Subject: Driverless rice transplanter

Hello,

Our customers plant rice with ageing crews and can't find drivers. We need a driverless six-row riding transplanter that follows satellite guidance while one person supervises from the field's edge with a remote stop. That person, up to 80 kg, must also be able to ride and take the wheel at any time. We expect to sell 200 a year at a middle price.

Rows are 300 mm apart, to suit our weeders. Seedlings come in standard mats, 280 x 580 mm with 28 mm of soil, up to 6 kg each. The machine should carry eighteen, plus 20 kg of tools under lids. Hills should be 120 to 200 mm apart and 15 to 40 mm deep, at up to 1.3 m/s, within 50 mm of the planned line.

The fields are puddled mud over a hard pan 100 to 200 mm down, which can tilt 5° sideways. We need 350 mm of ground clearance under the middle, and the planting gear must rise 400 mm for turns. Fully loaded, the machine must hold on a 15° ramp with its power off. It must stop by itself if it loses its position or its data link.

It works eight-hour days where there is no mains electricity; refuelling in the field is fine. For our truck and sheds, keep it within 3.8 m long, 2.65 m wide and 2.8 m high, and under 800 kg empty. Electrics are 12 V, and our survey antennas screw onto a 5/8-11 thread.

We build farm machinery. At this volume we can't pay for steel injection moulds or press dies, and dealers service machines with ordinary hand tools.

Regards,
Product manager, farm machinery

## Design

**What the mud and the mats ask for**

Empty, the machine may weigh 800 kg; I aim for 690. With eighteen mats (108 kg), a rider and tools it comes to about 900 kg. At 1.3 m/s and 120 mm spacing, each row needs 1300/120 = 10.8 hills a second. These two figures size most of the machine.

Wheels must run between rows. The rows lie 150, 450 and 750 mm from the centre line, so the rear wheels go at 600 mm and the front wheels at 580. The rear lugs are 120 mm wide and stay 90 mm from the nearest row.

**Power without mains, and weight over the front**

A battery drive would be simple to control. At about 5 kW for eight hours it needs 40 kWh, or some 270 kg at 150 Wh/kg, which breaks the mass limit. A 14 kW petrol engine with a 10 L tank weighs far less.

The engine could sit under the seat, but the planting unit hangs behind the rear axle. At 530 mm ahead of the front axle, the 44 kg engine adds 44 x 1.13 = 50 kg m of balance compared with the seat position. The twelve mats on the platform take at most 48.

**One servo for speed, four driven wheels**

A stepped gearbox would need actuators for clutch and gears. A belt-driven hydrostatic unit needs one small motor on its control plate, and gives reverse as well. Two spur stages, 15:72 and 17:87, lead to the front differential; a propeller shaft feeds the rear. At full speed the front tyres run at 1.496 m/s and the rear at 1.499, so the axles don't fight.

The wheels are taken to slip at 300 N m each in front and 700 behind. That asks 22 N m of the input shaft before losses; the engine's 37 N m gives 37/0.9 = 41 there.

A straight front axle at wheel height, with 110 mm flanges, would leave 325 - 55 = 270 mm of clearance. So both axles run at 550 mm. The front drive drops through bevel gears in the kingpins; the rear drops through 14:99 final drives. Both arrangements reduce the torque upstream: 300/3 = 100 N m in a front half shaft and 700/7.07 = 99 in a rear one. One 17 mm hexagon bar in 42CrMo4 serves all four, at about 108 MPa in shear, and so does one axle case.

The rear spokes are 40 x 20 x 2.5 mm S355 tube with the long side along the axle. If one spoke took a 1 kN side force alone, it would see about 180 MPa at the hub.

**A wheel that a person can still grab**

A steering valve alone would leave the rider without a direct wheel. I put a hollow-shaft motor under an ordinary steering wheel, followed by a hydraulic booster and a 10.5:1 gear. Motor and booster give 10 + 32 = 42 N m, or about 400 N m at the knuckles near straight ahead, before losses. A push of 920 N on each front wheel, 100 mm from its kingpin, would ask for 185. The effort at full lock in deep mud is to be tested.

Two antennas 1,620 mm apart give heading even at standstill. They stand on a gantry above the seedling racks and use the 5/8-11 thread.

**Ten hills a second**

A crank with one claw would have to turn at 650 rpm. A rotary case with two arms needs 325. Six of these cases hang in pairs on three chain cases.

The claws must nod as they go round. Eccentric gears do this, but need special cutting. I use five plain 22-tooth gears and let a slot in each planet drive an offset crank: asin(5/11) gives 27° each way. The price is a sliding pin that will wear; its life at 325 rpm is to be tested. A spring-driven fork pushes each seedling out over 12 mm.

Each turn moves the seedling platform 28 mm sideways, so each bite is 14 mm wide, the width of the claw. Twenty bites cross a mat, then belts feed it down. Two levers on one shaft set both bite and feed, from 8 to 19 mm. Each lane is 1,170 mm long and holds two mats; six side trays hold the other six.

**Holding depth while everything tilts**

Three floats ride on the mud. The outer two run behind the wheels and smooth their tracks, and the centre one's tilt steers the lift valve. The depth levers move the float pins by 2 x 405 x sin 2.2° = 31 mm.

The unit hangs on equal parallel links. A single pivot would tip the claws as it rises; these links keep them upright and let the jointed drive shaft change length by only about 10 mm while the unit is level. At the lowest point its angle is 34°, against a rating of 35. Full roll there makes it 35.2, so the controller must be programmed to keep out of that corner.

The 40 mm ram gives 766 mm² x 14 MPa = 10.7 kN. The unit, estimated at 150 kg, and 72 kg of mats need most at the top: 2.18 kN x 3.75 = 8.2 kN.

Sideways, full mats at the end of the shuttle make 72 x 9.81 x 0.14 = 99 N m. Two springs between hitch and platform counter this. The levelling actuator adds 1,000 N at 462 mm, and reaches at least 5.6° each way.

**Stopping with nobody aboard**

A spring-applied 20 N m brake sits on the input shaft, where the gearing turns it into 4.5 kN at the tyres. A 15° ramp asks for 2.3. The stop button has two contacts. One drops steering, leveller, ignition and the ram's holding valve; the other cuts the travel motor and valve actuator and lets the brake close. The remote stop, or a loss of position or data, does the same through the controller. A hung controller would defeat that, so the radio receiver must have its own fail-safe relay that also opens when the controller falls silent, with a contact in each of the button's two circuits; that makes the receiver dearer. A key switch must bridge the relay for a rider and lock out driverless running, or a lost link would strand him. The switch's place and the way of the relay's leads to the fuse box have to be worked out.

**Shapes for 200 a year**

- The frame is mostly sawn tube and laser-cut plate, welded and painted. Thin walls take rivet nuts.
- Gear cases are sand-cast A356 with 2° draft, then bored. The axle parts share one flange with four M8 screws.
- Hood, most deck panels, trays and bins are vacuum-formed on single tools, which ask for sloped walls and round edges. Small grilles are printed in nylon.
- Floats are rotation-moulded HDPE; platform lanes are sawn from extruded PVC.
- Engine, hydraulics, bevel gears, bearings, chains, motors and guidance are bought.

**Leads, hoses and the order of building**

The gearbox doubles as oil tank. Oil goes from the pump through the booster to the lift valve and back. One 14 mm trunk joins the control box to a fuse box on the frame; from there about half of the leads run back under the frame, and those for the planting unit follow the links.

The frame is welded first. Then come running gear and engine, steering, lift, planting unit, decks and hood, controls, racks, rear rail and electronics. The seat tips forward for the battery and petrol tap. Claws and platform shoes each come off with two screws.

**Check against the brief**

Two protections must be added before release: the receiver's stop relay with its key switch, and the sensors for people that the weak spots below describe. The model below has neither, and until then both protections count as missed.

- Rows and mats: met, six rows at 300 mm and eighteen mats.
- Hill spacing: missed at the 200 mm end in mud, where wheels slip; otherwise to be tested. A ratio of 0.4 in the planting drive gives 167 mm; the bought five-step box runs from 0.33 to 0.56, which gives 202 to 119 without slip. Slip draws the hills closer: above 1% the widest miss 200, so the box needs a first step below 0.33.
- Depth: 31 mm of adjustment for the 25 needed; the actual depth is to be tested in mud.
- Speed: 1.5 m/s by gearing; planting at 325 rpm is to be tested.
- Line within 50 mm: to be tested.
- Hard pan: met at 200 mm; to be tested at 100. There, at the deepest hill setting, the floats' undersides reach down to 97 mm above the wheels' lowest point, which leaves only 3 mm to follow the mud downward. More travel needs a lower front joint for the jointed shaft, which is already at 34° there; its new height must be settled before release.
- Side tilt: met, 5.6°.
- Lift: met, about 440 mm from the planting height in 200 mm of mud, and more in shallower mud.
- Clearance: met, about 415 mm under the gearbox.
- Size: met. Length is 3.31 m, and 3.38 as the links pass level, with the sighting rod upright. Width is 2.38 m over the bin guards, height 2.51 m over the antennas.
- Mass: 690 kg by estimate; to be weighed.
- Ramp: the brake holds twice the need. Balance with the unit raised and the nose uphill has to be worked out from the parts' masses, and is to be tested.
- Automatic stop: provided, but so far only through the controller, and so missed if that hangs; to be tested.
- Rider and tools: met at rest; shocks are to be tested. The seat is to carry 900 N, and the rider weighs 785. Even with all 900 on one seat lug, the S235 seat plate sees 900 N x 48 mm / 354 mm³ = 122 MPa. With 10 kg at the middle of each bin, the load puts 49 N x 725 mm / 4 / 80 mm³ = 111 MPa on its two S235 bearers.
- Taking the wheel: not shown yet. The motor resists with 10/0.18 = 56 N at the rim, 111 at its peak; how the controller notices the rider's hands and yields has to be worked out.
- Electrics and antenna thread: met.
- Tooling: met, with no injection moulds or press dies for our own parts.
- Working day: to be tested. At 5 kW and some 2.4 L an hour, the tank needs one refill.
- Service with hand tools: met for claws, shoes and other bolted parts; missed for the bearings in the gear cases, which need a press and heat. We supply these cases as complete exchange units, which ties up stock; whether each can be swapped with hand tools alone has to be tried.
- Price: not costed; all parts must be priced at 200 a year before release.

Weak spots remain. Nothing on board detects people or obstacles, so the supervisor must watch. From the field's edge that isn't enough: sensors must find people in the machine's way, ahead and astern, and stop it. Their range has to be worked out from the stopping distance, and leaves or spray may cause false stops. Rows can't be switched off in pairs, so a narrow last pass overlaps. At full lock the outer front wheel turns 35° where pure rolling asks for 28°, so it scrubs.

design.py (build123d, millimetres) builds the pieces and their assembly, and ends with product, the parts list, where each made piece names the folder of its shop programs. Its other words: bodies: what moves as one, the first standing still; joins: how the copies of a body hold; joints: a tree, each at 0 in the pose drawn; stops: copies that meet at the end of a range; loops: pins that close a linkage; couples: gears, screws, belts and cables; followers: pushed along until they touch; rolls: how it runs on the floor; springs: their two ends; cables: drawn only; order: each copy with the way it comes from, and how far; show: about six seconds of the product at work; along: threaded on before the wire is fixed; carries: the load of its use; yearly: how many are made in a year; spec: the ratings, loads, sizes and flows of such a product; drives: what moves each axis; tools: tool points with their payload. Part 1 of 7:

FILE: design.py
"""Driverless six-row riding rice transplanter. The nose points to -y, +x is the driver's left, and the front axle lies at y = 0."""
import math
from collections import defaultdict, namedtuple
from contextlib import contextmanager
from functools import cache

from build123d import *


X, Y, Z = Vector(1, 0, 0), Vector(0, 1, 0), Vector(0, 0, 1)
SIDES, HANDS = (1, -1), ((1, "left"), (-1, "right"))
CENTRE = ((0, 0),)


def sin(angle):
    return math.sin(math.radians(angle))


def cos(angle):
    return math.cos(math.radians(angle))


def tan(angle):
    return math.tan(math.radians(angle))


def polar(r, angle, about=(0, 0)):
    return about[0] + r * cos(angle), about[1] + r * sin(angle)


def swung(points, angle):
    return [(x * cos(angle) - y * sin(angle), x * sin(angle) + y * cos(angle)) for x, y in points]


def grid(dx, dy, about=(0, 0)):
    """Two or four points, dx and dy apart."""
    return sorted({(about[0] + i * dx / 2, about[1] + j * dy / 2) for i in SIDES for j in SIDES})


def both_sides(points):
    """An outline from its half on +x."""
    return [*points, *[(-x, *rest) for x, *rest in reversed(points) if x]]


Gear = namedtuple("Gear", "module teeth width shift", defaults=(0,))
# A gear case is the hull of circles (x, y, r) with ears (circle, angle), the first of them for dowels; each half has its bearing seats and may have a side pad (angle, reach, height),
# lugs outside (circles, height), posts inside (circles, z of the tip) and a conical back (diameters at foot and neck, rise).
Case = namedtuple("Case", "round ears dowels wall screw ear", defaults=(2, 6, 6, 12))
Seat = namedtuple("Seat", "at d shoulder through boss top mouth bolts sliding", defaults=((), False))
Half = namedtuple("Half", "case side depth seats pad lugs posts dome", defaults=(None, (), (), (0, 0, 0)))

# The machine
ROW_PITCH, ROWS = 300, 6
WHEELBASE = 1050
FRONT_WHEEL_D, REAR_WHEEL_D = 650, 900
DECK_Z, DECK_T = 800, 4
AXLE_Z = 550  # half shafts and propeller shaft
REAR_SHAFT_Y = 950
COLUMN_TILT, WHEEL_AT = 10, (0, -55, 1490)

# Fits and fasteners. Screws in tapped holes are set with thread-locker, which also seals them, and the joint faces of all cases with liquid gasket
# Screws that bear on plastics are drawn to 0.5 N m only, 16 MPa under the head
LEAD_IN = 0.5
HEX_PLAY, HEX_CLOSE, HEX_PRESS = 0.2, 0.03, -0.03  # sockets: sliding on bright bar, close on milled flats, pressed
TIGHT = 0.012  # bearing journals, m5
SEAT_FIT, STEEL_SEAT_FIT = 0.03, 0.02  # bearing seats are so much under size: P7 in aluminium, which holds to 65 C, and N7 in steel; the bearings have C3 play
SLIDING_SEAT = 0.02  # so much over size, H7: for a housing that slides over an outer ring whose load doesn't travel round it
DRIVE_FIT = 0.05  # press fits that carry torque
BACKLASH, ROTARY_BACKLASH = 0.15, 0.03  # off each gear's teeth
CIRCLIP, NOSE = (55, 2.15), 5  # groove of DIN 472 52 x 2, and the length of seat ahead of the bearing that holds it
SHAFT_CLIP = (23.9, 1.3)  # groove of DIN 471 25 x 1.2
RELIEF = 0.5  # the floor of a bearing's seat clears the inner ring
SEAL_LIP = 1.2  # how far a shaft spreads its seal's lip
TRIM = 0.1  # play at the trimmed rim of a formed piece
SADDLE_PLAY = 0.1
NOTCH = 0.25  # a notched tube is sawn so many diameters short of the other's axis
CLEAR = {3: 3.4, 4: 4.5, 5: 5.5, 6: 6.6, 8: 9, 10: 11, 12: 13.5}
PITCH = {3: 0.5, 4: 0.7, 5: 0.8, 6: 1.0, 8: 1.25, 10: 1.5, 12: 1.75, 14: 1.0, 18: 1.5, 35: 1.5, 70: 1.5}
PANEL_THREAD, PILOT, PANEL_HOLE = 6, 5, 7  # M6 in rivet nuts; 6.3 tapping screws in aluminium and plastics
RIVET_HOLE, RIVET_HEAD, MAGNET, SHOULDER = 9.1, 11, (6, 3), (10, 10.2)
MAGNET_HOLDER, HOLDER_PROUD = (12, 9), 2  # diameter and length; it stands out of the countershaft, so that both magnets run 1 from their sensors
CAST_DRAFT, DOWEL_D, CROSS_PIN, SENSOR_D, PORT_D = 2, 4, 5, 14, 18
PIN_SLOT, PIN_SLOT_PLAY = 1, 0.05  # a case's upper half takes one dowel in a hole, and the other in a slot so much longer and wider
TAPER = 2 * tan(CAST_DRAFT)
PINNED_HUB = 40  # across the hubs of yokes and levers, and the length of their pins
FLANGE_D, FLANGE_PITCH, SPIGOT_D, PAD_W = 110, 65, 62, 86  # the joint that all axle parts share, four M8
FLANGE_HOLES, SPIGOT = grid(FLANGE_PITCH, FLANGE_PITCH), SPIGOT_D - 0.08
BEARINGS = {"3003": (17, 35, 14, 23), "6007": (35, 62, 14, 48.5), "6204": (20, 47, 14, 28.6), "6206": (30, 62, 16, 46), "3205": (25, 52, 20.6, 38.5),
            "DAC3562": (35, 62, 31, 45), "205KRR": (22.25, 52, 15, 34)}  # bore, outside, width, inner ring
STOCK_BEARINGS = ("6204",)
RING_PROUD = 5.2  # the inner ring of the 205KRR2, with its 7/8 inch hexagon, is 25.4 wide

# Frame of rectangular tube (width, height, wall)
RAIL, BEARER, OUTRIGGER, TIE = (40, 80, 4), (30, 30, 3), (40, 40, 3), (40, 40, 3)
RAIL_X, RAIL_Y = 270, (-945, 1110)
RAIL_IN, RAIL_OUT = RAIL_X - RAIL[0] / 2, RAIL_X + RAIL[0] / 2
BEARER_TOP = DECK_Z - DECK_T
RAIL_TOP = BEARER_TOP - BEARER[1]
RAIL_BOTTOM = RAIL_TOP - RAIL[1]
CROSS_YS, ENGINE_BEARER_YS = (540, 840), (-655, -405)
NOSE_BEARER_Y, WING_YS, MID_BEARER_Y, FLOOR_YS = -925, (-715, -540, -380), -30, (250, 490)
WING_PROP_YS, FLOOR_HALF = (-628, -460), 780
WING_SCREW_XS, BUMPER_SCREW_X, FLOOR_SCREW_X, LATTICE_SCREW_XS = (352, 490), 240, 490, (585, 745)
AXLE_CASE_X = (110, 435)
HANGER_X, HANGER_T = AXLE_CASE_X[1] - 12, 8
ENGINE_PLATE_T, MOUNT = 5, (48, 30, 10)  # rubber mounts: collars, neck, height of a collar
ENGINE_AT, ENGINE_FEET = (-20, -530, RAIL_BOTTOM + ENGINE_PLATE_T + MOUNT[2]), grid(200, 150)
LINK_PIVOT, LINK_GAP, RAM_PIVOT = (980, 800), 280, (505, 947)
TOWER_X, TOWER_T, TOWER_TOP = 92, 5, 1105
SEAT_Y, SEAT_SCREWS = 600, grid(156, 120, (0, 40))
SEAM, BACK_SEAMS = 10, [((-128, 125), (128, 125)), ((-128, 215), (128, 215)), ((132, 110), (132, 290)), ((132, 290), (165, 340))]
CUSHION_SEAMS = [((-128, 30), (128, 30)), ((132, 60), (132, -170)), ((132, -170), (97, -250)), ((97, -250), (97, -305))]
SEAT_PIVOT, SEAT_BASE, SEAT_TIP = (420, 15), (119.5, 28), 64  # y and height over the console; half width and height; how far it tips forward
SEAT_LUG_SCREWS, SEAT_BUFFERS = grid(290, 28, (0, SEAT_PIVOT[0] + 14)), grid(120, 0, (0, 745))
REAR_DECK_Z, REAR_STEP_Z, REAR_RAIL_Y, REAR_RAIL_X = 1020, 1230, 1080, 820
FENDER_TUBE, FENDER_Y, FENDER_XS, FENDER_ZS = (40, 60, 4), 765, (365, 832), (RAIL_BOTTOM + 10, REAR_DECK_Z - DECK_T)  # a mitred frame round the seat console
FENDER_BEARER, FENDER_BEARER_L, FENDER_BEARER_XS, FENDER_SCREW = (25, 25, 2), 115, (410, 570, 730), 90
FENDER_SCREWS, REAR_STEP_SCREW_XS = [(x, FENDER_Y + s * FENDER_SCREW) for x in FENDER_BEARER_XS for s in SIDES], range(-750, 751, 300)
UPRIGHT_XS = (255, 650)
POST_X, POST_Y, POST = 718, -640, (34, 3)
SOCKET, SOCKET_ZS = (41, 3), (655, 738)
STIRRUP = [(760, FLOOR_YS[0], RAIL_TOP), (760, FLOOR_YS[0], 500), (760, FLOOR_YS[1], 500), (760, FLOOR_YS[1], RAIL_TOP)]
STIRRUP_TUBE, STIRRUP_BEND = (22, 2), 50
PTO_X, PTO_Z, PROP_X = 165, 650, -60
SPACING_HOLES = [(90, 590), (100, 660), (200, 600)]
SHELF_Y, SHELF_T, JUNCTION_Y = (520, 860), 3, -230

# Travel drive: engine, belt, hydrostatic unit, two spur stages to the differential, bevels to all four wheels
SHAFT_HEX, WHEEL_HEX, HUB_HEX = 17, 32, 25
GEAR_HEX, BOUGHT_PLAY = 22.2, 0.05  # 7/8 inch bright bar, and its play in the bearings and sprockets that are sold for it
INPUT_PINION, INPUT_WHEEL = Gear(2, 15, 18, 0.3), Gear(2, 72, 20, -0.3)
AXLE_PINION, RING_GEAR = Gear(2.5, 17, 24), Gear(2.5, 87, 20)
FINAL_PINION, FINAL_GEAR = Gear(2.5, 14, 24, 0.3), Gear(2.5, 99, 20, -0.3)
MITRE, BEVEL_PINION, CROWN = Gear(3, 18, 12), Gear(3, 15, 18, 0.3), Gear(3, 45, 18, -0.3)
MITRE_BACK, BEVEL_BACK, CROWN_BACK, SHANK = 38, 75, 43, 29  # from the cones' apex
LONG_SPIGOT, SHORT_SPIGOT, SLEEVE_SPIGOT, AXLE_SPIGOT, FLANGE_T = 54, 16, 18, 7, 10
LAYSHAFT_AT, INPUT_AT, PUMP_AT = (130, 0), (130, 87), (208, 87)  # behind and above the front axle
KINGPIN_X = AXLE_CASE_X[1] + AXLE_SPIGOT + MITRE_BACK
KINGPIN_NECK, KINGPIN_L, KINGPIN_THREAD, CAP_THREAD, THREAD_RELIEF = 42, 82, 35, 70, 2.5
SWIVEL_TOP = AXLE_Z - MITRE_BACK - KINGPIN_NECK - FRONT_WHEEL_D / 2 - BEVEL_BACK  # the swivel bearing's upper face, in its housing
SWIVEL_W, CAP_SKIRT = BEARINGS["DAC3562"][2], 12
FINAL_AT, FINAL_X = (WHEELBASE - REAR_SHAFT_Y, AXLE_Z - REAR_WHEEL_D / 2), 471
RING_BOLTS = [polar(60, 60 * k) for k in range(6)]
SPACER, PINION_JOURNAL, PINION_PIN = (42.4, 2.6), 45, 3.5
WHEEL_SHAFT = (84, 118, 182)  # ends of the gear's hexagon, the journal and the hub
FRONT_RIM, REAR_RIM, RIM_T, RIM_WALL, SPOKE, HUB_D, SPOKE_Z = (560, 50), (810, 40), 20, 2.5, (22, 3), 50, 25
REAR_SPOKE = (RIM_T, REAR_RIM[1], RIM_WALL)  # the rim's tube, with its long side along the axle
CRANK_AT, BELT_X, PULLEY_R, TAIL_PIPE = (ENGINE_AT[1], 825), 228, 62.5, (130, 160)
TENSIONER_X, TENSIONER_AT, IDLER_AT, IDLER_R = 160, (-352, 690), (-253, 684), 40
SECTOR, SECTOR_PINION, TRUNNION_AT = Gear(1.5, 100, 6, -0.3), Gear(1.5, 14, 9, 0.3), (165, 225, 715)
SECTOR_CENTRES = SECTOR.module * (SECTOR.teeth + SECTOR_PINION.teeth) / 2
CONTROL_HOLES, CONTROL_MOTOR_HOLES = grid(60, 0), grid(44, 0, (0, SECTOR_CENTRES))
CYLINDER_BLOCKS, SPACING_Y, CHANGE_WHEEL_D = (74, 80), (375, 515), 144
HYDROSTAT_RATIO, SPACING_RATIO = 0.9, 0.4  # full ahead, 1.5 m/s; hills 167 apart

FLANGE_BOLTS = (8, 19, FLANGE_HOLES)
AXLE_SEAT = Seat((0, 0), SPIGOT_D, 110, SPIGOT_D, FLANGE_D, 110, 86, FLANGE_BOLTS)
GEARBOX = Case([(0, 0, 117), (*LAYSHAFT_AT, 82), (*INPUT_AT, 63)], [(0, 125), (1, 285), (0, 103), (0, 145), (0, 215), (0, 255), (0, 285), (1, 310), (2, 15), (2, 85)])
# The gearbox is the oil tank: suction to the pump, on through booster and lift valve, and back under the level. The other cases are packed with grease.
PORTS = {1: [("Hose tail", (75, -53)), ("Screw plug", (-85, 35)), ("Breather", (0, 95))], -1: [("Hose tail", (130, -54)), ("Screw plug", (0, -95)), ("Cable gland", (0, 95))]}
PORT_SEATS = {s: [Seat(spot, PORT_D, 110, PORT_D, 32, 110, 98) for _, spot in PORTS[s]] for s in SIDES}
BRAKE_SCREWS, BRAKE_L, KEY_Z = [polar(56, 120 * k) for k in range(3)], 57.4, -129
INPUT_SEAT, HYDROSTAT_PILOT = Seat(INPUT_AT, 47, 100, 35, FLANGE_D, 110, 86, FLANGE_BOLTS), 5  # the input shaft has a 6204 in each half
GEARBOX_LEFT = Half(GEARBOX, 1, 104, [AXLE_SEAT, Seat(LAYSHAFT_AT, 47, 106, SENSOR_D, 60, 110, 92), INPUT_SEAT, *PORT_SEATS[1]], (0, LAYSHAFT_AT[0] + MITRE_BACK + LONG_SPIGOT, -PROP_X))
GEARBOX_RIGHT = Half(GEARBOX, -1, 104, [AXLE_SEAT, Seat(LAYSHAFT_AT, 47, 106, 0, 60, 110, 92), INPUT_SEAT._replace(boss=126, bolts=(6, 13, BRAKE_SCREWS)), *PORT_SEATS[-1]], GEARBOX_LEFT.pad)
REAR_CASE = Case([(0, 0, 76), (-14, 0, 67)], [(0, 0), (0, 90), (0, 45), (1, 125), (1, 235), (0, 270), (0, 315)])
SIDE_CLUTCH_D, SIDE_MAGNET_XS = 90, (62, 80)
REAR_CASE_LEFT, REAR_CASE_RIGHT = (Half(REAR_CASE, s, 100, [AXLE_SEAT._replace(mouth=SIDE_MAGNET_XS[1])], (180, BEVEL_BACK + SHORT_SPIGOT, -PROP_X)) for s in SIDES)
KNUCKLE_CASE = Case([(0, 0, 74), (0, 14, 66)], [(0, 180), (0, 0), (1, 30), (1, 150), (0, 225), (0, 270), (0, 315)])
KNUCKLE = Half(KNUCKLE_CASE, 1, 88, [Seat((0, 0), 62, 100, 52, 80, 112, 82)], (90, BEVEL_BACK + SHORT_SPIGOT, CROWN_BACK))
KNUCKLE_COVER = Half(KNUCKLE_CASE, -1, 14, [Seat((0, 0), 62, 16, 0, 76, 22, 1)])
FINAL_CASE = Case([(0, 0, 130), (*FINAL_AT, 57)], [(0, 170), (0, 280), (0, 110), (0, 140), (0, 205), (0, 245), (0, 310), (0, 340), (1, 0), (1, 90)])
HANGER_BOLT_R, HANGER_PAD = 102, (34, AXLE_CASE_X[1] - HANGER_X)
HANGER_BOLTS = [polar(HANGER_BOLT_R, angle, (FINAL_AT[0], -FINAL_AT[1])) for angle in (45, -45, -135)]  # from the half shaft
FINAL_INNER = Half(FINAL_CASE, -1, 24, [Seat((0, 0), 62, 30, 0, 76, 36, 14), Seat(FINAL_AT, SPIGOT_D, 36, SPIGOT_D, FLANGE_D, 36, 18, FLANGE_BOLTS),
                                        *[Seat(polar(HANGER_BOLT_R, angle), 12, 36, 12, HANGER_PAD[0], 36, 14) for angle in (135, 225, 315)]])
FINAL_CONE = (252, 96, 40)  # it leads the moment of the wheel's main bearing to the bolted rim
FINAL_OUTER = Half(FINAL_CASE, 1, 22, [Seat((0, 0), 62, 86, 52, 96, 98, 56), Seat(FINAL_AT, 52, 36.6, 0, 66, 43, 16)], dome=FINAL_CONE)

# Steering: wheel motor, hydraulic booster, 10.5 : 1 in two spur stages, pitman and tie rods
STEERING_PINION, STEERING_WHEEL_GEAR, COUNTER_PINION, PITMAN_GEAR = Gear(2, 16, 12, 0.3), Gear(2, 56, 12, -0.3), Gear(2, 18, 32, 0.3), Gear(2, 54, 20, -0.3)
COUNTER_AT, COLUMN_L, STEERING_LOCK = (0, -72), 950, 378
STEERING_CASE = Case([(0, 0, 60), (*COUNTER_AT, 62)], [(1, 180), (1, 0), (0, 30), (0, 150), (1, 235), (1, 305)])
STEERING_UPPER = Half(STEERING_CASE, 1, 32, [Seat((0, 0), SPIGOT_D, 46, SPIGOT_D, FLANGE_D, 46, 26, (8, 21, FLANGE_HOLES)), Seat(COUNTER_AT, 47, 40, SENSOR_D, 60, 46, 26, sliding=True)])
STEERING_LOWER = Half(STEERING_CASE, -1, 32, [Seat((0, 0), 62, 58, 52, 78, 70, 26), Seat(COUNTER_AT, 47, 40, 0, 60, 46, 26)])
KNUCKLE_RANGE, STOP_LUG, STOP_R, STOP_AT = (-35.2, 45), (40, 47, 10), 60, -60  # the stops meet a degree past the controller's lock
PITMAN_PINS, ARM_PIN, BALL_H, ROD_END_L = grid(50, 0, (0, -135)), (60, -105), 14, 50
BOOSTER_ZS, COLUMN_TUBE, COLUMN_SCREWS = (52, 182), (38, 2), [polar(27, 90 + 120 * k) for k in range(3)]
MOTOR_Z, WHEEL_SCREWS = COLUMN_L - 120, [polar(40, 90 + 120 * k) for k in range(3)]
COLUMN = Pos(WHEEL_AT) * Rot(-COLUMN_TILT, 0, 0) * Pos(0, 0, -COLUMN_L)
ARM_Z = FRONT_WHEEL_D / 2 + BEVEL_BACK + SHORT_SPIGOT + FLANGE_T
TIE_ROD_ENDS = [(COLUMN * Pos(*PITMAN_PINS[1], -90 - BALL_H)).position, Vector(KINGPIN_X + ARM_PIN[0], ARM_PIN[1], ARM_Z + 12 + BALL_H)]
TIE_ROD_L = round((TIE_ROD_ENDS[1] - TIE_ROD_ENDS[0]).length) - 64

# Lift: parallel links, pulled up by a ram on a bell crank
LINK_L, LINK_ANGLE, LINK_X, LINK_BRACE, VANE_THROW = 600, -28, 66, 200, 10
CRANK_PIN = polar(170, 98)  # on the lower link
HITCH_PIN = polar(LINK_L, LINK_ANGLE, LINK_PIVOT)
PIVOT_TUBE, PIVOT_L, LINK_BUSH = (34, 4.5), 179.5, (20, 25, 20)
LEVEL_XS, LEVEL_AT, LEVEL_STROKE, LEVEL_LUG = (132, 600), (1567, 842), 92, 35  # eyes of the levelling actuator
RAM_CLOSED, RAM_RANGE, ROLL_AT, ROLL_RANGE = 375, (-140, 25), (1510, 380), 6
HITCH_WEB_T, HITCH_WEB_GAP, HITCH_WEB_TOP = 6, 152, 45  # the roll pivot's tube passes through two webs; a tie between them takes the floats' drag
VALVE_AT = (-175, 900, RAIL_TOP + 4)
VALVE_HOLES, PUSH_ROD_HOLES = grid(44, 0), grid(0, 70, (0, 135))
FLANGETTE_HOLES, FLANGETTE_T, BRACKET_T, YOKE_PIN, YOKE_HEX = grid(76.2, 0), 4.2, 8, 75, 19
CARDAN = [Vector(PTO_X, 940, PTO_Z), Vector(PTO_X, 1545, 359)]

# Planting unit. Places are (y, z).
BEAM, BEAM_AT, BEAM_HALF = (50, 50, 4), (1585, 300), 698
CHAIN_PITCH, SPROCKET_TEETH = 9.525, 15  # 06B-1
SPROCKET_R = CHAIN_PITCH / 2 / sin(180 / SPROCKET_TEETH)
CHAIN_RISE, LONG_SPAN, TENSIONER_PINS = 11, 40.5 * CHAIN_PITCH, grid(120, 0, (193, -35))
SCREW_AT, SHORT_RUN, LONG_RUN = (1705, CARDAN[1].Z), (0, -8.5 * CHAIN_PITCH), polar(LONG_SPAN, CHAIN_RISE)
CROSS_SHAFT_AT = (SCREW_AT[0], SCREW_AT[1] + SHORT_RUN[1])
ROTARY_AT = (CROSS_SHAFT_AT[0] + LONG_RUN[0], CROSS_SHAFT_AT[1] + LONG_RUN[1])
CASE_XS, GEARBOX_X, ROTARY_X, ARM_X = (-2 * ROW_PITCH, 0, 2 * ROW_PITCH), 118 + RING_PROUD, 72, 118
STROKE, SCREW_LEAD, SHUTTLE_X, NUT_X, END_BEARING_X = 280, 28, -55, 415, 595
# Each arm stands off its planet, whose slot drives its crank: the claw nods 27 degrees each way. Its path turns in the middle of the mat, which it cuts
# 10 to 12.5 deep from the stems to the roots, and it stands 79 degrees steep in the mud.
ROTARY_GEAR, ARM_OFFSET, ARM_CRANK_R, ARM_CRANK_PIN, SLOT_ANGLE, CLAW_DIP = Gear(2, 22, 15), 5, 11, 8, 0, 52
PLANET_R, CRANK_PIN_SEAT = 2 * ROTARY_GEAR.module * ROTARY_GEAR.teeth, ARM_CRANK_PIN - 0.025
ARM_R, ARM_CRANK_ANGLE, ROTARY_TOP, ROTARY_HUB = PLANET_R + ARM_OFFSET, 180 + SLOT_ANGLE - CLAW_DIP, 40, 29
CAM_R, CAM_T, EJECT, CAM_SCREWS, LID_T = 27, 14, 12, [polar(21.5, s * 45) for s in SIDES], 5
CAM_DROP, CAM_RAMP, CAM_LOW = 188, (148, 50), 11.5  # bearings of the step and of both ends of the ramp; the floor, which the toe never reaches
EJECTOR_SPRING, BALANCE_SPRING, EJECTOR_SPRING_L = (12.5, 1.3), (37, 4), 24  # outside and wire; fitted length
CLAW_TIP, CLAW_Z, CLAW_SCREWS, ROD_Y = (128, 33), ROW_PITCH / 2 - ARM_X, grid(16, 0, (29, 0)), 20
ROD_D, ROD_STUD, ROD_BUSH, ROD_SEAL, ARM_NOSE, ROD_BUSH_XS = 7.98, 14, (8, 10, 10), (8, 14, 4), 64, (6, 49)
ROD_RELIEF, ROD_PASSAGE, BAR_CHAMFER = (4.6, 1.6), 8.5, 2.5
BUFFER, BUFFER_L = (12, 2.1), 13
BUFFER_SEAT = EJECT + BUFFER_L - CAM_R
CLAW_W, CLAW_SLOT, CLAW_T = 14, 8.4, 2
CLAW_OVER = (CLAW_TIP[1] - CLAW_Z * tan(CAST_DRAFT) - ROD_Y) * cos(CAST_DRAFT)  # its seat on the arm's drafted wall, from the rod's axis
FORK_X, FORK_T, FORK_NOTCH, FORK_PLAY = 111, 3, 4, 0.3  # its back, when drawn in; the gap for the stems; its play on the tines
HEX_SEAT = Seat((0, 0), 52, 24, 44, 84, 30, 9, (6, 16, grid(46, 46)))
CHAIN_CASE = Case([(0, 0, 37), (193, -8, 37), (LONG_SPAN, 0, 37), (160, 3, 37)], [(0, 145), (2, 330), (0, 185), (1, 270), (2, 15), (3, 90)], wall=5)
ROTARY_SEAT = HEX_SEAT._replace(at=(LONG_SPAN, 0), d=47, through=40, mouth=10, bolts=(6, 16, grid(66, 0)))
# The tensioner's pins are pressed into the right half, and stand free in blind holes of the left
TENSIONER_SEATS = {-1: [Seat(p, DOWEL_D, 20, DOWEL_D, 14, 20, 10) for p in TENSIONER_PINS], 1: [Seat(p, DOWEL_D + 0.3, 17, 0, 14, 20, 10) for p in TENSIONER_PINS]}
CHAIN_CASE_LEFT, CHAIN_CASE_RIGHT = (Half(CHAIN_CASE, s, 15, [seat._replace(boss=80, bolts=(*seat.bolts[:2], swung(seat.bolts[2], -s * CHAIN_RISE))) for seat in (HEX_SEAT, ROTARY_SEAT)]
                                          + TENSIONER_SEATS[s]) for s in SIDES)
PLANTING_CASE = Case([(0, 0, 46), (*SHORT_RUN, 38)], [(0, 0), (1, 200), (0, 40), (0, 85), (1, 222), (1, 335)])
PLANTING_BOX = Half(PLANTING_CASE, 1, 86, [Seat((0, 0), 52, 94, 44, 66, 100, 79), Seat(SHORT_RUN, 52, 94, 44, 80, 100, 79, HEX_SEAT.bolts)], (180, MITRE_BACK + SHORT_SPIGOT, PTO_X - GEARBOX_X))
PLANTING_COVER = Half(PLANTING_CASE, -1, 16, [HEX_SEAT._replace(boss=66, bolts=()), HEX_SEAT._replace(at=SHORT_RUN, boss=80)])
ROTARY_CASE = Case([(ARM_R, 0, 33), (0, 1, 36), (-ARM_R, 0, 33), (0, -1, 36)], [(0, 75), (2, 105), (2, 255), (0, 285)], 0, 5, 5, 10)
IDLER_SEATS = [Seat((s * PLANET_R / 2, 0), 12, 16.5, 0, 24, 22, 8) for s in SIDES]
ROTARY_INNER = Half(ROTARY_CASE, -1, 13, [Seat((0, 0), 62, 22, 54, 72, 25, 8), *[Seat((s * PLANET_R, 0), 12, 25.5, 0, 26, 30, 8) for s in SIDES], *IDLER_SEATS])
ROTARY_SLEEVE, SLEEVE_SEAT = (25, 20.1), 9.5  # outside and bore; the floor of its recess in the hub
ROTARY_OUTER = Half(ROTARY_CASE, 1, 27, [Seat((0, 0), ROTARY_SLEEVE[0], SLEEVE_SEAT, SHAFT_HEX - 1, 52, ROTARY_TOP, 8, (40, ROTARY_TOP - ROTARY_HUB, CENTRE)),
                                        *[Seat((s * ARM_R, 0), 35, 36, 28, 60, ROTARY_TOP, 22, (4, 11, swung(CAM_SCREWS, 90 - 90 * s))) for s in SIDES], *IDLER_SEATS])
ARM_ROUND, ARM_EARS = [(0, 0, 28), (38, 18, 10), (-54.1, ROD_Y, 8), (-32, -15, 10)], [(0, 295), (2, 100)]
ROD_POST = [(BUFFER_SEAT + 3.2, -10), (15, -7), (15, 7), (BUFFER_SEAT + 3.2, 8)]  # its flat back stops the buffer
ARMS = {s: Half(Case([(a, s * b, r) for a, b, r in ARM_ROUND][::s], [(k if s > 0 else 3 - k, s * angle) for k, angle in ARM_EARS], 0, 5, 5, 12), 1, 46, [Seat((0, 0), 17, 58, 17, 30, 58, 15)],
                lugs=[([(x, s * ROD_Y, 11.5) for x in (40, ARM_NOSE - 6)], 44)], posts=[([(x, s * ROD_Y + y, 3) for x, y in ROD_POST], 23)]) for s in SIDES}
DEPTH_AT, DEPTH_TUBE, DEPTH_RANGE, DEPTH_CLAMP_R = (1530, 252), (30, 4), 2.2, 200  # hills 10 to 40 deep
FLOAT_PIN, FLOAT_ZS, FLOAT_WALL, GATE_BOLTS = (1935, 226), (164, 194), 3, grid(80, 0, (1652, 350))
FLOAT_SLEEVE, FLOAT_TILT, HOOK_T = (15, 2), 5, 20  # a float tilts so far each way from level; out of the mud it hangs nose down on its hook
FLOAT_SENSOR_AT, FLOAT_SENSOR_SCREWS, FLOAT_SENSOR_T, FEELER_L, FEELER_D = (1450, 338), grid(0, 36), 9, 70, 10
FLOAT_OUTLINE = [(150, 1470, 70), (150, 1780, 50), (55, 1850, 50), (55, 2290, 40)]
HANGER_AT, HANGER_HOLES = (-78, DEPTH_AT[0]), grid(0, 18, (0, -35))
# The depth shaft as the hanging float sees it, from the hanger's foot
HOOK_AT = tuple(Vector(*FLOAT_PIN) + (Vector(*DEPTH_AT) - Vector(*FLOAT_PIN)).rotate(Axis.Z, -FLOAT_TILT) - Vector(HANGER_AT[1], FLOAT_ZS[1]))[:2]
FLOAT_SCREWS = grid(0, 30, (0, FLOAT_PIN[0])), [(HANGER_AT[0], HANGER_AT[1] + y) for _, y in HANGER_HOLES]

# Seedling platform. Its frame stands on the gate's lip, with Y up the slope and Z out of the mats.
SLOPE_ANGLE, LANE_L, LANE_FROM, RIB_TOP, SOIL_TOP = 60, 1170, 23, 8, 36
GATE_T, GATE_FLOOR, GATE_SLOT = 2, RIB_TOP - 0.5, 18  # the mats slide from the ribs straight onto the gate's floor
GATE_RELIEF = both_sides([(35, 24), (55, SOIL_TOP + 1)])  # the lip dips at each slot for the arm's nose
UPHILL, MAT_NORMAL = Vector(0, -cos(SLOPE_ANGLE), sin(SLOPE_ANGLE)), Vector(0, sin(SLOPE_ANGLE), cos(SLOPE_ANGLE))
SLOPE = Plane((0, 1914.5, 392), -X, MAT_NORMAL)
PLATFORM_HALF = ROWS * ROW_PITCH / 2
LANE_XS = [ROW_PITCH * (k + 0.5) - PLATFORM_HALF for k in range(ROWS)]
# The take lever shifts gate, lower rail and platform along the slope, for a bite of 19 to 8; 12 is drawn.
TAKE_RANGE, TAKE_AT, TAKE_TUBE, TAKE_NOSE, TAKE_CLAMP_R, TAKE_GUIDES, GATE_ARM_T = (-7, 4), (35, -122), (22, 3), (34, 8), 70, grid(46, 0, (35, -63)), 10
SLIDE_PLAY, TAKE_PIN, TAKE_ANGLES = 0.75, 32, [math.degrees(math.asin(shift / TAKE_NOSE[0])) for shift in TAKE_RANGE]
TRACK_YS, TRACK_Z = (22, 627), -20  # lower faces and middle of the platform's rails
SLIDER_YS, SLIDER_SCREW, SCREW_PORT, SLIDER_BACK = (28, 641, 987), 42, (52, -18), -36.5
SHOE_XS, SHOE_L, SHOE_T, SHOE_SCREWS = (-750, 0, 750), 210, 5, grid(0, 140, (SLIDER_SCREW - 2, 0))
# Where a shoe's bearing lip, retaining lip and web begin, from its slider's place. The upper rail stands still, so its shoes reach over it through the whole take.
LOWER_SHOE, UPPER_SHOE = (7, 10, TRACK_YS[0] + BEARER[0] - SLIDER_YS[0] + 0.1), (-5, -5, 26)
LANE_SCREW_XS = (-82, 82)  # two screws in each running slider keep the platform square against the springs
LANE_SCREWS = [(x, y + SLIDER_SCREW) for x in LANE_SCREW_XS for y in SLIDER_YS[:2]]
ROLLER_AT, ROLLER, BELT_W, BELT_T, STUD_H = [(150, -33.5), (441, -23.5)], (40, 2.5), 150, 4, 10
FEED_PULLEY, PULLEY_SCREW = (60, 9.8), -85  # outside and wall; its screw, from the lane's middle
FREEWHEEL, ROLLER_END, STUB_PINS, CAP_SCREWS = (35, 42, 30), PLATFORM_HALF + 4, grid(0, 80), grid(60, 0)  # HFL3530: bore, outside, width
FEED_HUB, FEED_SEAL, FEED_LEVER_T, FEED_LEVER_L, FEED_CRANK_R, FEED_CAM_T, TRACK_ROLLER = (50, 39), (35, 42, 4), 16, 155, 55, 10, (26, 12)
ROLLER_START = FEED_HUB[1] / 2 + 1.2  # behind the hub's thrust washers
STRUT_X, STRUT_T, STRUT_SCREW_YS = 332.5, 15, (200, 370)
FEED_LEVER_X = 246
FOLLOWER_AT = tuple(SLOPE.to_local_coords(Vector(0, *SCREW_AT)))[1:]
NUT_FACE, NUT_SCREW_Y = 22, -19
# The feed lever falls back on a bar that the take shaft carries, so that it swings 15 to 34 degrees and the belts bring what the claws bite.
FEED_REST, HEEL_ANGLE = -119, 35  # bearings of the lever and of its heel's face
FEED_STOP_AT, FEED_STOP_D, FEED_STOP_XS = (105, -94), 12, (66, 432)
ANCHOR, RETURN_SPRING, RETURN_SPRING_X = (5, 25), (14, 1.2), 17
LEVER_ANCHOR, SLIDER_ANCHOR = swung([(40, 28)], FEED_REST)[0], (SLIDER_YS[0] + 53.5 - ROLLER_AT[0][0], SLIDER_BACK - 13 - ROLLER_AT[0][1])  # from the feed roller
# The rods run 11 above the soil, between the stems, and hang in holes of two bars that cross above the leaves.
MAT_BAR, MAT_BAR_AT, MAT_ROD_KNEES = (22, 1.5), [(130, 230), (670, 230)], [Vector(0, y, 49.5) for y in (40, 600)]
MAT_ROD_D, MAT_ROD_XS, MAT_ROD_LEGS = 5, [x + dx for x in LANE_XS for dx in (-70, 70)], [(knee - Vector(0, *bar)).normalized() for bar, knee in zip(MAT_BAR_AT, MAT_ROD_KNEES)]
MAT_ROD_ENDS = [Vector(0, *bar) + leg * (MAT_BAR[0] / 2 - 4) for bar, leg in zip(MAT_BAR_AT, MAT_ROD_LEGS)]
MAT_ROD = [MAT_ROD_ENDS[0], *MAT_ROD_KNEES, MAT_ROD_ENDS[1]]
MAT_POST_X, MAT_POST_T, MAT_POST_SCREWS = PLATFORM_HALF + 4, 4, grid(36, 0, (0, -172))
LUG_X, LUG_EYE, LUG_HOLES, SHUTTLE_HOLES = 740, -66, grid(56, 0, (0, -28.5)), grid(120, 0, (0, -28.5))
SPRING_AT = tuple(SLOPE.from_local_coords((0, SLIDER_YS[1] + 62.5, LUG_EYE)))[1:]

# Hood: one flowing body, cut into panels. Its sections lean 45 degrees: (place up the hood, height of the crest, fullness).
HOOD_ROWS = [(-160, 1172, 2.4), (40, 1328, 2.4), (160, 1395, 2.4), (300, 1425, 2.5), (430, 1408, 2.8), (600, 1322, 3.3), (820, 1140, 3.6)]
HOOD_HALF, HOOD_DROP, HOOD_T, HOOD_LAP = 372, 420, 3, 4
HOOD_PLANE = Plane((0, 0, 0), (1, 0, 0), (0, -1, 1))
CHEEK = Pos(0, 0, 1000) * Rot(0, 50, 0)  # the side panels are drawn this way
TOP_OUTLINE = [(0, 30), (132, 84), (160, 198), (208, 406), (248, 630), (222, 728), (0, 738)]
TOP_RISE, TOP_FLANK = 14, 42
TOP_SCOOP, SCOOP_DEPTH = [(0, 415), (103, 421), (172, 700), (172, 900)], 5
NOSE_OUTLINE = [(0, -87), (80, -85), (160, -73), (220, -54), (290, -5), (306, 40), (316, 220), (320, 345), (270, 345), (120, 215), (95, 125, 20), (0, 95, 20)]
SIDE_OUTLINE = [(-96, -79), (-63, -76), (-11, -60), (39, -36), (87, -7), (133, 28), (177, 69), (220, 117), (428, 386), (221, 650), (120, 665), (-62, 628), (-128, 520), (-178, 406), (-212, 215), (-193, 200), (-26, 331, 7), (-29, 219), (22, 22, 7), (-96, -68)]
LAMP_OUTLINE = [(299, 307), (165, 189), (146, 118), (291, 221)]
LAMP_LENSES = [(274 - 23 * k, 251 - 19 * k) for k in range(5)]
LIGHT_GUIDE = [(291, 284), (286, 224), (160, 135), (162, 144), (280, 228), (285, 279)]  # the running light, along the lamp's lower and outer edge
LAMP_SLOT, LAMP_SLOT_W = [(152, 106), (284, 195)], 13
VENT_OUTLINE, HONEYCOMB = [(275, 122), (116, 5), (104, -16), (101, -58), (125, -58), (271, 30)], [(266, 96), (112, -14), (112, -52), (124, -52), (266, 36)]
GRILLE_MIDDLE, GRILLE_CELL, GRILLE_BORDER = (195, 13), 7.5, 12  # a cell's side, and the border that is bonded behind the nose
TOP_CLIPS, NOSE_CLIPS, CLIP_HOLE = [(118, 90), (237, 615)], [(0, 150), (-20, -36)], 6
COWL = [((0, -330, 1372), (0, 0, 1)), ((215, -330, 1362), (0.1, 0, 1)), ((318, -300, 1262), (0.72, 0, 0.7)), ((348, -300, 800), (1, 0, 0.05)),
        ((0, -345, 1338), (0, -0.3, 1)), ((290, -335, 1270), (0.72, -0.22, 0.7)), ((0, -520, 800), (0, -1, 0.06)), ((0, -270, 1372), (0, 0.5, 1)),
        ((0, -15, 800), (0, 1, 0.06)), ((348, -200, 800), (1, 0.45, 0.06)), ((0, 0, 780), (0, 0, -1))]
COWL_BRACKET_Y = -5
DASH, DASH_SWITCHES = Plane(COWL[7][0], X, COWL[7][1]).offset(19), grid(280, 0, (0, 150))  # stop button and key

# Decks
WING_OUTLINE = [(300, -895), (398, -895, 15), (398, -955, 15), (552, -858, 20), (585, -770, 40), (696, -640, 20), (696, -590, 20), (520, -375, 80), (500, -300, 80), (500, -240), (300, -240)]
WING_X, WING_REAR, WING_SKIRT = 338, -280, 60
BUMPER_OUTLINE = [(0, -1018, 900), (170, -1005, 900), (305, -975, 20), (330, -935, 20), (330, -700)]
BUMPER_REAR, BUMPER_SKIRT, SKIRT_DRAFT = -740, 100, 4
FLOOR_OUTLINE = [(0, -25), (255, -25, 20), (338, -200), (338, WING_REAR + 2), (506, WING_REAR + 2), (558, 515), (352, 515), (352, 345), (0, 345)]
PEDAL_AT, FOOT_BUTTON_AT = (-428, -150), (410, -130)
PEDAL_SCREWS = grid(0, 90, PEDAL_AT) + grid(0, 56, FOOT_BUTTON_AT)
MAT_OUTLINE = [(0, 42), (290, 42, 30), (382, -190), (382, -272, 8), (470, -272, 8), (474, 505, 8), (360, 505, 8), (360, 335), (0, 335)]
LATTICE_OUTLINE = [(668, -538), (745, -400), (800, 512), (564, 512), (510, -295), (528, -368)]
LATTICE_T, LATTICE_RIB, LATTICE_PITCH, LATTICE_ANGLE = 10, 11, (42, 72), 48
FENDER = [((0, 0, REAR_DECK_Z - 20), (0, 0, 1)), ((0, 541, 800), (0, -1, 0.42)), ((845, 0, 800), (1, 0, 0.055)), ((300, 0, 800), (-1, 0, 0.055)), ((0, 1180, 800), (0, 1, 0.055)), ((0, 0, 780), (0, 0, -1))]
CONSOLE_Z, CONSOLE_REAR = 1115, 872
CONSOLE = [((0, 0, CONSOLE_Z - 20), (0, 0, 1)), ((0, 368, 800), (0, -1, 0.12)), ((328, 0, 800), (1, 0, 0.05)), ((0, 920, 800), (0, 1, 0.05)), ((0, 0, 780), (0, 0, -1))]
CONSOLE_SLOTS, FILLER_AT = [(-275, 580), (-238, 540), (285, 590)], (266, 745)
REAR_STEP = [((0, 0, REAR_STEP_Z - 20), (0, 0, 1)), ((0, 895, 1020), (0, -1, 0.2)), ((832, 0, 1020), (1, 0, 0.055)), ((0, 1180, 1020), (0, 1, 0.055)), ((0, 0, 1000), (0, 0, -1))]
DECK_REAR, FORM_R = 1125, 16

# Seedling racks and antenna gantry
RACK_REAR, RACK_TOP, RACK_FOOT, TUBE_BEND = -200, 2130, 1040, 70
RACK = [(0, POST_Y, SOCKET_ZS[0]), (0, POST_Y, RACK_TOP), (0, RACK_REAR, RACK_TOP), (0, RACK_REAR, RACK_FOOT)]
TRAY, TRAY_T, TRAY_AT, TRAY_ZS = (350, 680, 42), 3, (915, (POST_Y + RACK_REAR) / 2), (1135, 1465, 1795)
TRAY_SCREWS, MARKER_HOLES, ARM_SCREW_ZS = grid(220, RACK_REAR - POST_Y), grid(136, 560), (-25, 35)
GANTRY_Y, GANTRY_TOP, GANTRY_BOLT_ZS, STUB_FOOT, STUB_TOP = -320, 2434, (2215, 2255), RACK_TOP + 4, 2330
GANTRY = [(-POST_X, 0, 2180), (-POST_X, 0, GANTRY_TOP), (POST_X, 0, GANTRY_TOP), (POST_X, 0, 2180)]
ANTENNA_X, ANTENNA_BOLT_XS, ANTENNA_STUD = 810, (560, 620), {"d": 15.875, "pitch": 2.309}  # 5/8-11 UNC, as on all survey antennas
WORK_LAMP_AT = (817, 921)
BOX_AT, BOX = (-375, 1226), (450, 286, 76)
BOX_SCREWS = [(y, z) for y in (POST_Y, RACK_REAR) for z in (1140, 1320)]
DISPLAY_SCREW_ZS = (1580, 1630)
STRAP, STRAP_BAR = both_sides([(-132, 0), (-99.5, 0), (-99.5, 225)]), (2, 30)  # holds battery and tank
SIGHT_AT, SIGHT_TUBE, SIGHT_L, SIGHT_TIP = (0, -968, 850), (14, 2), 866, 172

# Rear rail, with a guarded bin on each side
RAIL_TUBE, UPRIGHT_TUBE, RAIL_BEND = (28, 3), (22, 2), 56
RAIL_ZS, SIDE_RAIL_TOP, SIDE_RAIL_FRONT, FOOT_T = (1500, 1815), 1875, 280, 6
# Each foot has a bolt ahead and one behind, on a pad of the frame
FOOT_BOLTS, FOOT_R, FOOT_RISE, PAD_PLAY = grid(0, 70), 19, 2 * FOOT_T - DECK_T, 2
REAR_FEET, SIDE_FOOT = [(s * x, REAR_RAIL_Y) for s in SIDES for x in UPRIGHT_XS], (REAR_RAIL_X, FENDER_Y)
SIDE_RAIL = [(0, REAR_RAIL_Y, RAIL_ZS[0] - 25), (0, REAR_RAIL_Y, SIDE_RAIL_TOP + 12), (0, SIDE_RAIL_FRONT, SIDE_RAIL_TOP + 12), (0, SIDE_RAIL_FRONT, 1440), (0, FENDER_Y, 1130), (0, FENDER_Y, REAR_DECK_Z + FOOT_RISE)]
SIDE_SLANT = (Vector(SIDE_RAIL[3]) - Vector(SIDE_RAIL[4])).normalized()
SIDE_STRUT_AT = Vector(SIDE_RAIL[4]) + SIDE_SLANT * 60  # a strut leads the bin's weight straight down to the front foot
GUARD_X, GUARD_YS, GUARD_TOPS = 1175, (SIDE_RAIL_FRONT, 1005), (RAIL_ZS[1], SIDE_RAIL_TOP + 12)
GUARDS = [[(REAR_RAIL_X + NOTCH * RAIL_TUBE[0], 0, top), (GUARD_X, 0, top), (GUARD_X, 0, RAIL_ZS[0]), (REAR_RAIL_X + NOTCH * RAIL_TUBE[0], 0, RAIL_ZS[0])] for top in GUARD_TOPS]
BIN_AT, BIN, BIN_T = (1000, 642, RAIL_ZS[0] + 18), (305, 660, 280), 3
BIN_SCREWS = grid(160, 480)
ATTITUDE_SCREW_XS, ATTITUDE_PLUGS, RADIO_SCREW_ZS = (-485, -369), 56, (1675, 1725)

# Thin walls take their screws in rivet nuts: the outward way and the seats, in each piece's own frame
NUT_SEATS = {
    "Frame rail": (Y, [(0, RAIL[1] / 2, RAIL_Y[1] - JUNCTION_Y + s * 100) for s in SIDES]),
    "Nose bearer": (Y, [(0, BEARER[1] / 2, RAIL_X + s * BUMPER_SCREW_X) for s in SIDES]),
    "Wing bearer": (Y, [(0, BEARER[1] / 2, x - RAIL_IN) for x in WING_SCREW_XS]),
    "Step bearer": (Y, [(0, BEARER[1] / 2, x - RAIL_IN) for x in (FLOOR_SCREW_X, *LATTICE_SCREW_XS)]),
    "Floor bearer": (Y, [(0, BEARER[1] / 2, FLOOR_HALF + s * x) for s in SIDES for x in (FLOOR_SCREW_X, *LATTICE_SCREW_XS)]),
    "Fender bearer": (Y, [(0, FENDER_BEARER[1] / 2, FENDER_SCREW - FENDER_TUBE[0] / 2)]),
    "Rear bearer": (Y, [(0, OUTRIGGER[1] / 2, 800 + x) for x in REAR_STEP_SCREW_XS]),
    "Shelf": (Z, [(*p, SHELF_T) for p in grid(0, 236, (0, sum(SHELF_Y) / 2))]),
    "Float": (Z, [(*p, FLOAT_ZS[1]) for p in FLOAT_SCREWS[0] + FLOAT_SCREWS[1]]),
    "Rack post": (X, [(POST[0] / 2, *p) for p in BOX_SCREWS + [(RACK_REAR, z) for z in DISPLAY_SCREW_ZS]]),
    "Tray arm": (Z, [(*p, 0) for p in grid(220, 0, (TRAY_AT[0] - POST_X, 0))]),
    "Side rail": (Y, [(0, REAR_RAIL_Y + RAIL_TUBE[0] / 2, z) for z in RADIO_SCREW_ZS]),
    "Rear bar": (Y, [(0, RAIL_TUBE[0] / 2, REAR_RAIL_X + x) for x in ATTITUDE_SCREW_XS]),
    "Bin bearer": (Z, [(*p, 4) for p in grid(0, 480)]),
}

# Electrics
BOARD, BOARD_AT, BOARD_SCREWS = (150, 100, 1.6), (-95, 25), grid(140, 90) + grid(0, 56)
TERMINAL_AT, PILLARS, GASKET_GAP = (80, 25), grid(300, 224) + grid(0, 224), 2.8
GROMMETS, GROMMET_WAYS = [(-100, -112), (110, -112)], [*grid(8, 0), (0, 7)]  # along the lower edge: one for the trunk, one for both antennas and the display
# First pins of the board's keyed sockets: JST VH for power, JST XH for signals. Of the VH, the supply alone has four pins and the stop loop alone three.
POWER_SOCKETS = {name: (x, -42) for name, x in (("12 V", -63), ("STOP", -45), ("TRAVEL", -31), ("ROD", -17), ("BRAKE", -2), ("CLUTCH", 12), ("RUN", 26), ("LEFT", 40), ("RIGHT", 54))}
INPUT_SOCKETS = {name: (50 - 14 * k, 43) for k, name in enumerate(("STEER", "LIFT", "FLOAT", "SPEED", "SWASH", "SPOOL", "PEDAL"))}
HANDLE_SOCKET, TERMINAL_SOCKET, BUS_SOCKET = (-54, 43), (61, 11), (61, -3)
DISPLAY_AT, SCREEN = (POST[0] / 2 - POST_X, RACK_REAR, sum(DISPLAY_SCREW_ZS) / 2), Plane((186, -70, 5), (0.6, -0.8, 0), (0.8, 0.6, 0.25))
LOOM_Z = RAIL_BOTTOM - 14

CUT, KEEP = Mode.SUBTRACT, Mode.INTERSECT
FLIP = Rot(180, 0, 0)
STEEL, ALLOY, CASE_STEEL, CAST = "mild steel S235", "alloy steel 42CrMo4", "case-hardening steel 16MnCr5", "aluminium A356"
WHITE, RED, BLACK, ZINC = "#f2f0e8 paint", "#c8233c paint", "black paint", "zinc steel"
WHITE_PLASTIC, RED_PLASTIC, GREY_PLASTIC = "#f4f2ea plastic", "#d92a48 plastic", "#5f6f7f plastic"
PIECES = {}


def made(material, finish, **more):
    """Lists the piece that the function below makes."""
    def listed(make):
        PIECES[make.__name__[5:].replace("_", " ").capitalize()] = {"folder": make.__name__[5:], "material": material, "finish": finish, **more}
        return make
    return listed

def bought(name, material, finish, **more):
    def listed(make):
        PIECES[make.__name__[5:].replace("_", " ").capitalize()] = {"bought": name, "material": material, "finish": finish, **more}
        return make
    return listed


def tapped(d, z0, z1, spots=CENTRE, on=Plane.XY, male=False):
    """The threads of a piece, made or bought."""
    return [{"male": male, "d": d, "pitch": PITCH[d], "from": on.from_local_coords((*p, z0)), "to": on.from_local_coords((*p, z1))} for p in spots]


# Sketches, and features that act on the part being built

def outline(points):
    """A polygon; a third number rounds that corner."""
    with BuildSketch() as sketch:
        turning = sum(a[0] * b[1] - a[1] * b[0] for a, b in zip(points, [*points[1:], points[0]]))
        Polygon(*[p[:2] for p in points][::1 if turning > 0 else -1], align=None)
        for x, y, r in (p for p in points if len(p) > 2):
            fillet(sketch.vertices().sort_by_distance((x, y, 0))[0], r)
    return sketch.sketch


def hull(circles, grow=0):
    """The outline of a belt round circles (x, y, r), listed anticlockwise."""
    circles = [(x, y, r + grow) for x, y, r in circles]
    pairs = list(zip(circles, [*circles[1:], circles[0]]))
    with BuildSketch() as sketch:
        with BuildLine():
            normals = [math.degrees(math.atan2(b[1] - a[1], b[0] - a[0]) - math.acos((a[2] - b[2]) / math.dist(a[:2], b[:2]))) for a, b in pairs]
            for k, (a, b) in enumerate(pairs):
                CenterArc(a[:2], a[2], normals[k - 1], (normals[k] - normals[k - 1]) % 360)
                Line(polar(a[2], normals[k], a), polar(b[2], normals[k], b))
        make_face()
    return sketch.sketch


def prism(shape, z0, z1, on=Plane.XY, mode=Mode.ADD):
    extrude(on.offset(min(z0, z1)) * (outline(shape) if isinstance(shape, list) else shape), abs(z1 - z0), dir=on.z_dir, mode=mode)


def block(xs, ys, zs, r=0, on=Plane.XY, mode=Mode.ADD):
    prism([(xs[i], ys[j], r)[:3 if r else 2] for i, j in ((0, 0), (1, 0), (1, 1), (0, 1))], *zs, on, mode)


def barrel(d, z0, z1, spots=CENTRE, on=Plane.XY, mode=Mode.ADD):
    add([on * Pos(x, y, min(z0, z1)) * Solid.make_cylinder(d / 2, abs(z1 - z0)) for x, y in spots], mode=mode)


def drill(d, z0, z1, spots=CENTRE, on=Plane.XY):
    barrel(d, z0, z1, spots, on, CUT)


def cone(d0, d1, z0, z1, spots=CENTRE, on=Plane.XY, mode=Mode.ADD):
    add([on * Pos(x, y, z0) * Solid.make_cone(d0 / 2, d1 / 2, z1 - z0) for x, y in spots], mode=mode)


def hexagon(flats, z0, z1, at=(0, 0), on=Plane.XY, mode=Mode.ADD):
    prism([polar(flats / 2 / cos(30), 60 * k, at) for k in range(6)], z0, z1, on, mode)


def socket(flats, z0, z1, play=HEX_PLAY):
    hexagon(flats + play, z0, z1, mode=CUT)


def spun(points, mode=Mode.ADD):
    """Revolves a half section (r, z) about Z."""
    revolve(Plane.XZ * outline(points), Axis.Z, mode=mode)


def stepped(start, *steps, ends=(LEAD_IN, LEAD_IN), mode=Mode.ADD):
    """A shaft, or cut as a bore, from z = start in steps (diameter, z at its end), with a chamfer at each end."""
    points, way = [], 1 if mode == CUT else -1
    for (d, z1), z0 in zip(steps, [start, *[z for _, z in steps]]):
        points += [(d / 2, z0), (d / 2, z1)]
    (r0, z0), (r1, z1) = points[0], points[-1]
    first = [(r0 + way * ends[0], z0), (r0, z0 + ends[0])] if ends[0] else [(r0, z0)]
    last = [(r1, z1 - ends[1]), (r1 + way * ends[1], z1)] if ends[1] else [(r1, z1)]
    spun([(0, z0), *first, *points[1:-1], *last, (0, z1)], mode)


def plate(shape, t, holes=None, windows=()):
    """A flat plate on z = 0; holes: {diameter: places}."""
    with BuildPart() as part:
        prism(shape, 0, t)
        for d, spots in (holes or {}).items():
            drill(d, 0, t, spots)
        for window in windows:
            prism(window, 0, t, mode=CUT)
    return part.part


def disc(d, t, holes):
    with BuildPart() as part:
        barrel(d, 0, t)
        for size, spots in holes.items():
            drill(size, 0, t, spots)
    return part.part


def folded(points, t, z0, z1, on=Plane.XY):
    """Sheet bent along a line of points, with its thickness on the left and an inner radius of 1.5 t."""
    corners = [Vector(*p) for p in points]
    ways = [(b - a).normalized() for a, b in zip(corners, corners[1:])]
    near, far = [], []
    for corner, a, b in zip(corners, [ways[0], *ways], [*ways, ways[-1]]):
        other, turn = corner + Z.cross(a + b) * (t / (1 + a.dot(b))), a.cross(b).Z
        radii = ((), ()) if abs(turn) < 1e-6 else ((2.5 * t,), (1.5 * t,))[::1 if turn > 0 else -1]
        near.append((corner.X, corner.Y, *radii[0]))
        far.append((other.X, other.Y, *radii[1]))
    prism(near + far[::-1], z0, z1, on)


def box_tube(section, length):
    """Rectangular tube (w, h, wall) along Z from 0."""
    w, h, wall = section
    with BuildPart() as part:
        with BuildSketch():
            RectangleRounded(w, h, 2 * wall)
            RectangleRounded(w - 2 * wall, h - 2 * wall, wall, mode=CUT)
        extrude(amount=length)
    return part.part


def round_tube(stock, length):
    return disc(stock[0], length, {stock[0] - 2 * stock[1]: CENTRE})


def notched_tube(stock, span, d):
    """It fits between two tubes of diameter d that lie along Y, at z = 0 and z = span."""
    return drilled(Pos(0, 0, NOTCH * d) * round_tube(stock, span - 2 * NOTCH * d), (d, -d, d, [(0, 0), (0, span)], Plane.XZ))


def hex_bar(flats, length):
    with BuildPart() as part:
        hexagon(flats, 0, length)
    return part.part


def bent_tube(corners, stock, radius):
    """Tube (diameter, wall) or rod (diameter, 0) through the corners of its centre line."""
    with BuildPart() as part:
        with BuildLine() as path:
            FilletPolyline(*corners, radius=radius)
        with BuildSketch(Plane(corners[0], z_dir=Vector(corners[1]) - Vector(corners[0]))):
            Circle(stock[0] / 2)
            if stock[1]:
                Circle(stock[0] / 2 - stock[1], mode=CUT)
        sweep(path=path.line)
    return part.part


def mirrored(piece, about=Plane.YZ):
    with BuildPart() as part:
        add(piece.mirror(about))
    return part.part


def faceted(facets, r):
    """The body behind planes (point, outward normal), grown by r, which rounds its edges."""
    with BuildPart() as part:
        Box(6000, 6000, 6000)
        for point, normal in facets:
            split(bisect_by=Plane(point, z_dir=normal), keep=Keep.BOTTOM)
        offset(amount=r, kind=Kind.ARC)
    return part.part


def paired(facets):
    return [*facets, *[((-p[0], *p[1:]), (-n[0], *n[1:])) for p, n in facets if n[0]]]


def formed(form, wall, xs, ys, zs):
    """The skin that lies on a forming tool, form(0), trimmed to a box."""
    add(form(wall))
    add(form(0), mode=CUT)
    block(xs, ys, zs, mode=KEEP)


def tooth_gap(gear, backlash):
    """The flanks and the root of an involute gear's gap that follows the tooth on +X; with the tip's radius, and half its angle."""
    m, z, r = gear.module, gear.teeth, gear.module * gear.teeth / 2
    base, tip, root, pitch = r * cos(20), r + m * (1 + gear.shift), r - m * (1.25 - gear.shift), 360 / z
    roll = lambda q: math.tan(math.acos(min(1, base / q))) - math.acos(min(1, base / q))
    half = lambda q: math.degrees((math.pi * m / 2 + 2 * m * gear.shift * tan(20) - backlash) / 2 / r + roll(r) - roll(q))
    foot = max(base, root)
    with BuildLine(mode=Mode.PRIVATE) as gap:
        for angle, s in ((0, 1), (pitch, -1)):
            ThreePointArc(*[polar(q, angle + s * half(q)) for q in (foot, 0.55 * foot + 0.45 * tip, tip)])
            if foot > root:
                Line(polar(root, angle + s * half(foot)), polar(foot, angle + s * half(foot)))
        Line(polar(root, half(foot)), polar(root, pitch - half(foot)))
    return gap.edges(), tip, half(tip)


def toothed(gear, gaps=None, backlash=BACKLASH):
    """The outline of a spur gear with a tooth on +X; gaps: those that a sector has."""
    (gap, tip, half), pitch, r = tooth_gap(gear, backlash), 360 / gear.teeth, gear.module * gear.teeth / 2
    tooth = [*gap, Edge.make_circle(tip, start_angle=pitch - half, end_angle=pitch + half)]
    edges = [edge.rotate(Axis.Z, k * pitch) for k in gaps or range(gear.teeth) for edge in tooth]
    if gaps:
        edges += Wire.make_polygon([polar(tip, (gaps[-1] + 1) * pitch + half), (-r / 5, r / 5), (-r / 5, -r / 5), polar(tip, gaps[0] * pitch + half)], False).edges()
    return Face(Wire(edges))


def spur_gear(gear, flats, hub=None, play=HEX_PLAY):
    """A gear with a hexagon bore; hub: (diameter, overall length)."""
    with BuildPart() as part:
        prism(toothed(gear), 0, gear.width)
        if hub:
            stepped(gear.width, hub, ends=(0, LEAD_IN))
        socket(flats, 0, hub[1] if hub else gear.width, play)
    return part.part


def ears_of(case, side=1, reach=1):
    spots = [polar(case.round[k][2] + case.wall + reach * (case.screw + 1), angle, case.round[k]) for k, angle in case.ears]
    return [(x, y * side) for x, y in spots]


def pin_slot(pins, d):
    """The slot for the second of two locating pins. It points at the first, so it takes up the error in their distance and still stops turning."""
    first, second = (Vector(pin) for pin in pins)
    ends = [second + (second - first).normalized() * s * PIN_SLOT / 2 for s in SIDES]
    return hull([(end.X, end.Y, (d + PIN_SLOT_PLAY) / 2) for end in ends])


def drafted(circles, grow, z0, z1, edge=0):
    """The hull of circles, narrowing from z = 0 by the casting draft, with a round top edge."""
    with BuildPart() as part:
        extrude(Plane.XY.offset(z0) * hull(circles, grow - z0 * tan(CAST_DRAFT)), z1 - z0, taper=CAST_DRAFT)
        if edge:
            fillet(part.edges().group_by(Axis.Z)[-1], edge)
    return part.part


def case_circles(half):
    return [(x, y * half.side, r) for x, y, r in half.case.round][::half.side]


def case_slot(half):
    """The two pins that locate a case's upper half, their diameter, and the mouth and end of their seats. A rotary case is located by its idlers' pins."""
    if half is ROTARY_OUTER:
        seat = IDLER_SEATS[1]
        return [s.at for s in IDLER_SEATS], seat.d, seat.mouth, seat.shoulder
    if half.side > 0 and half.case.dowels:
        return ears_of(half.case)[:half.case.dowels], DOWEL_D, 0, half.case.ear


def pad_plane(half):
    """The plane of a case's side pad, on the axis of its bore."""
    angle, reach, height = half.pad
    return Plane((*polar(reach, angle * half.side), height), Z, (*polar(1, angle * half.side), 0))
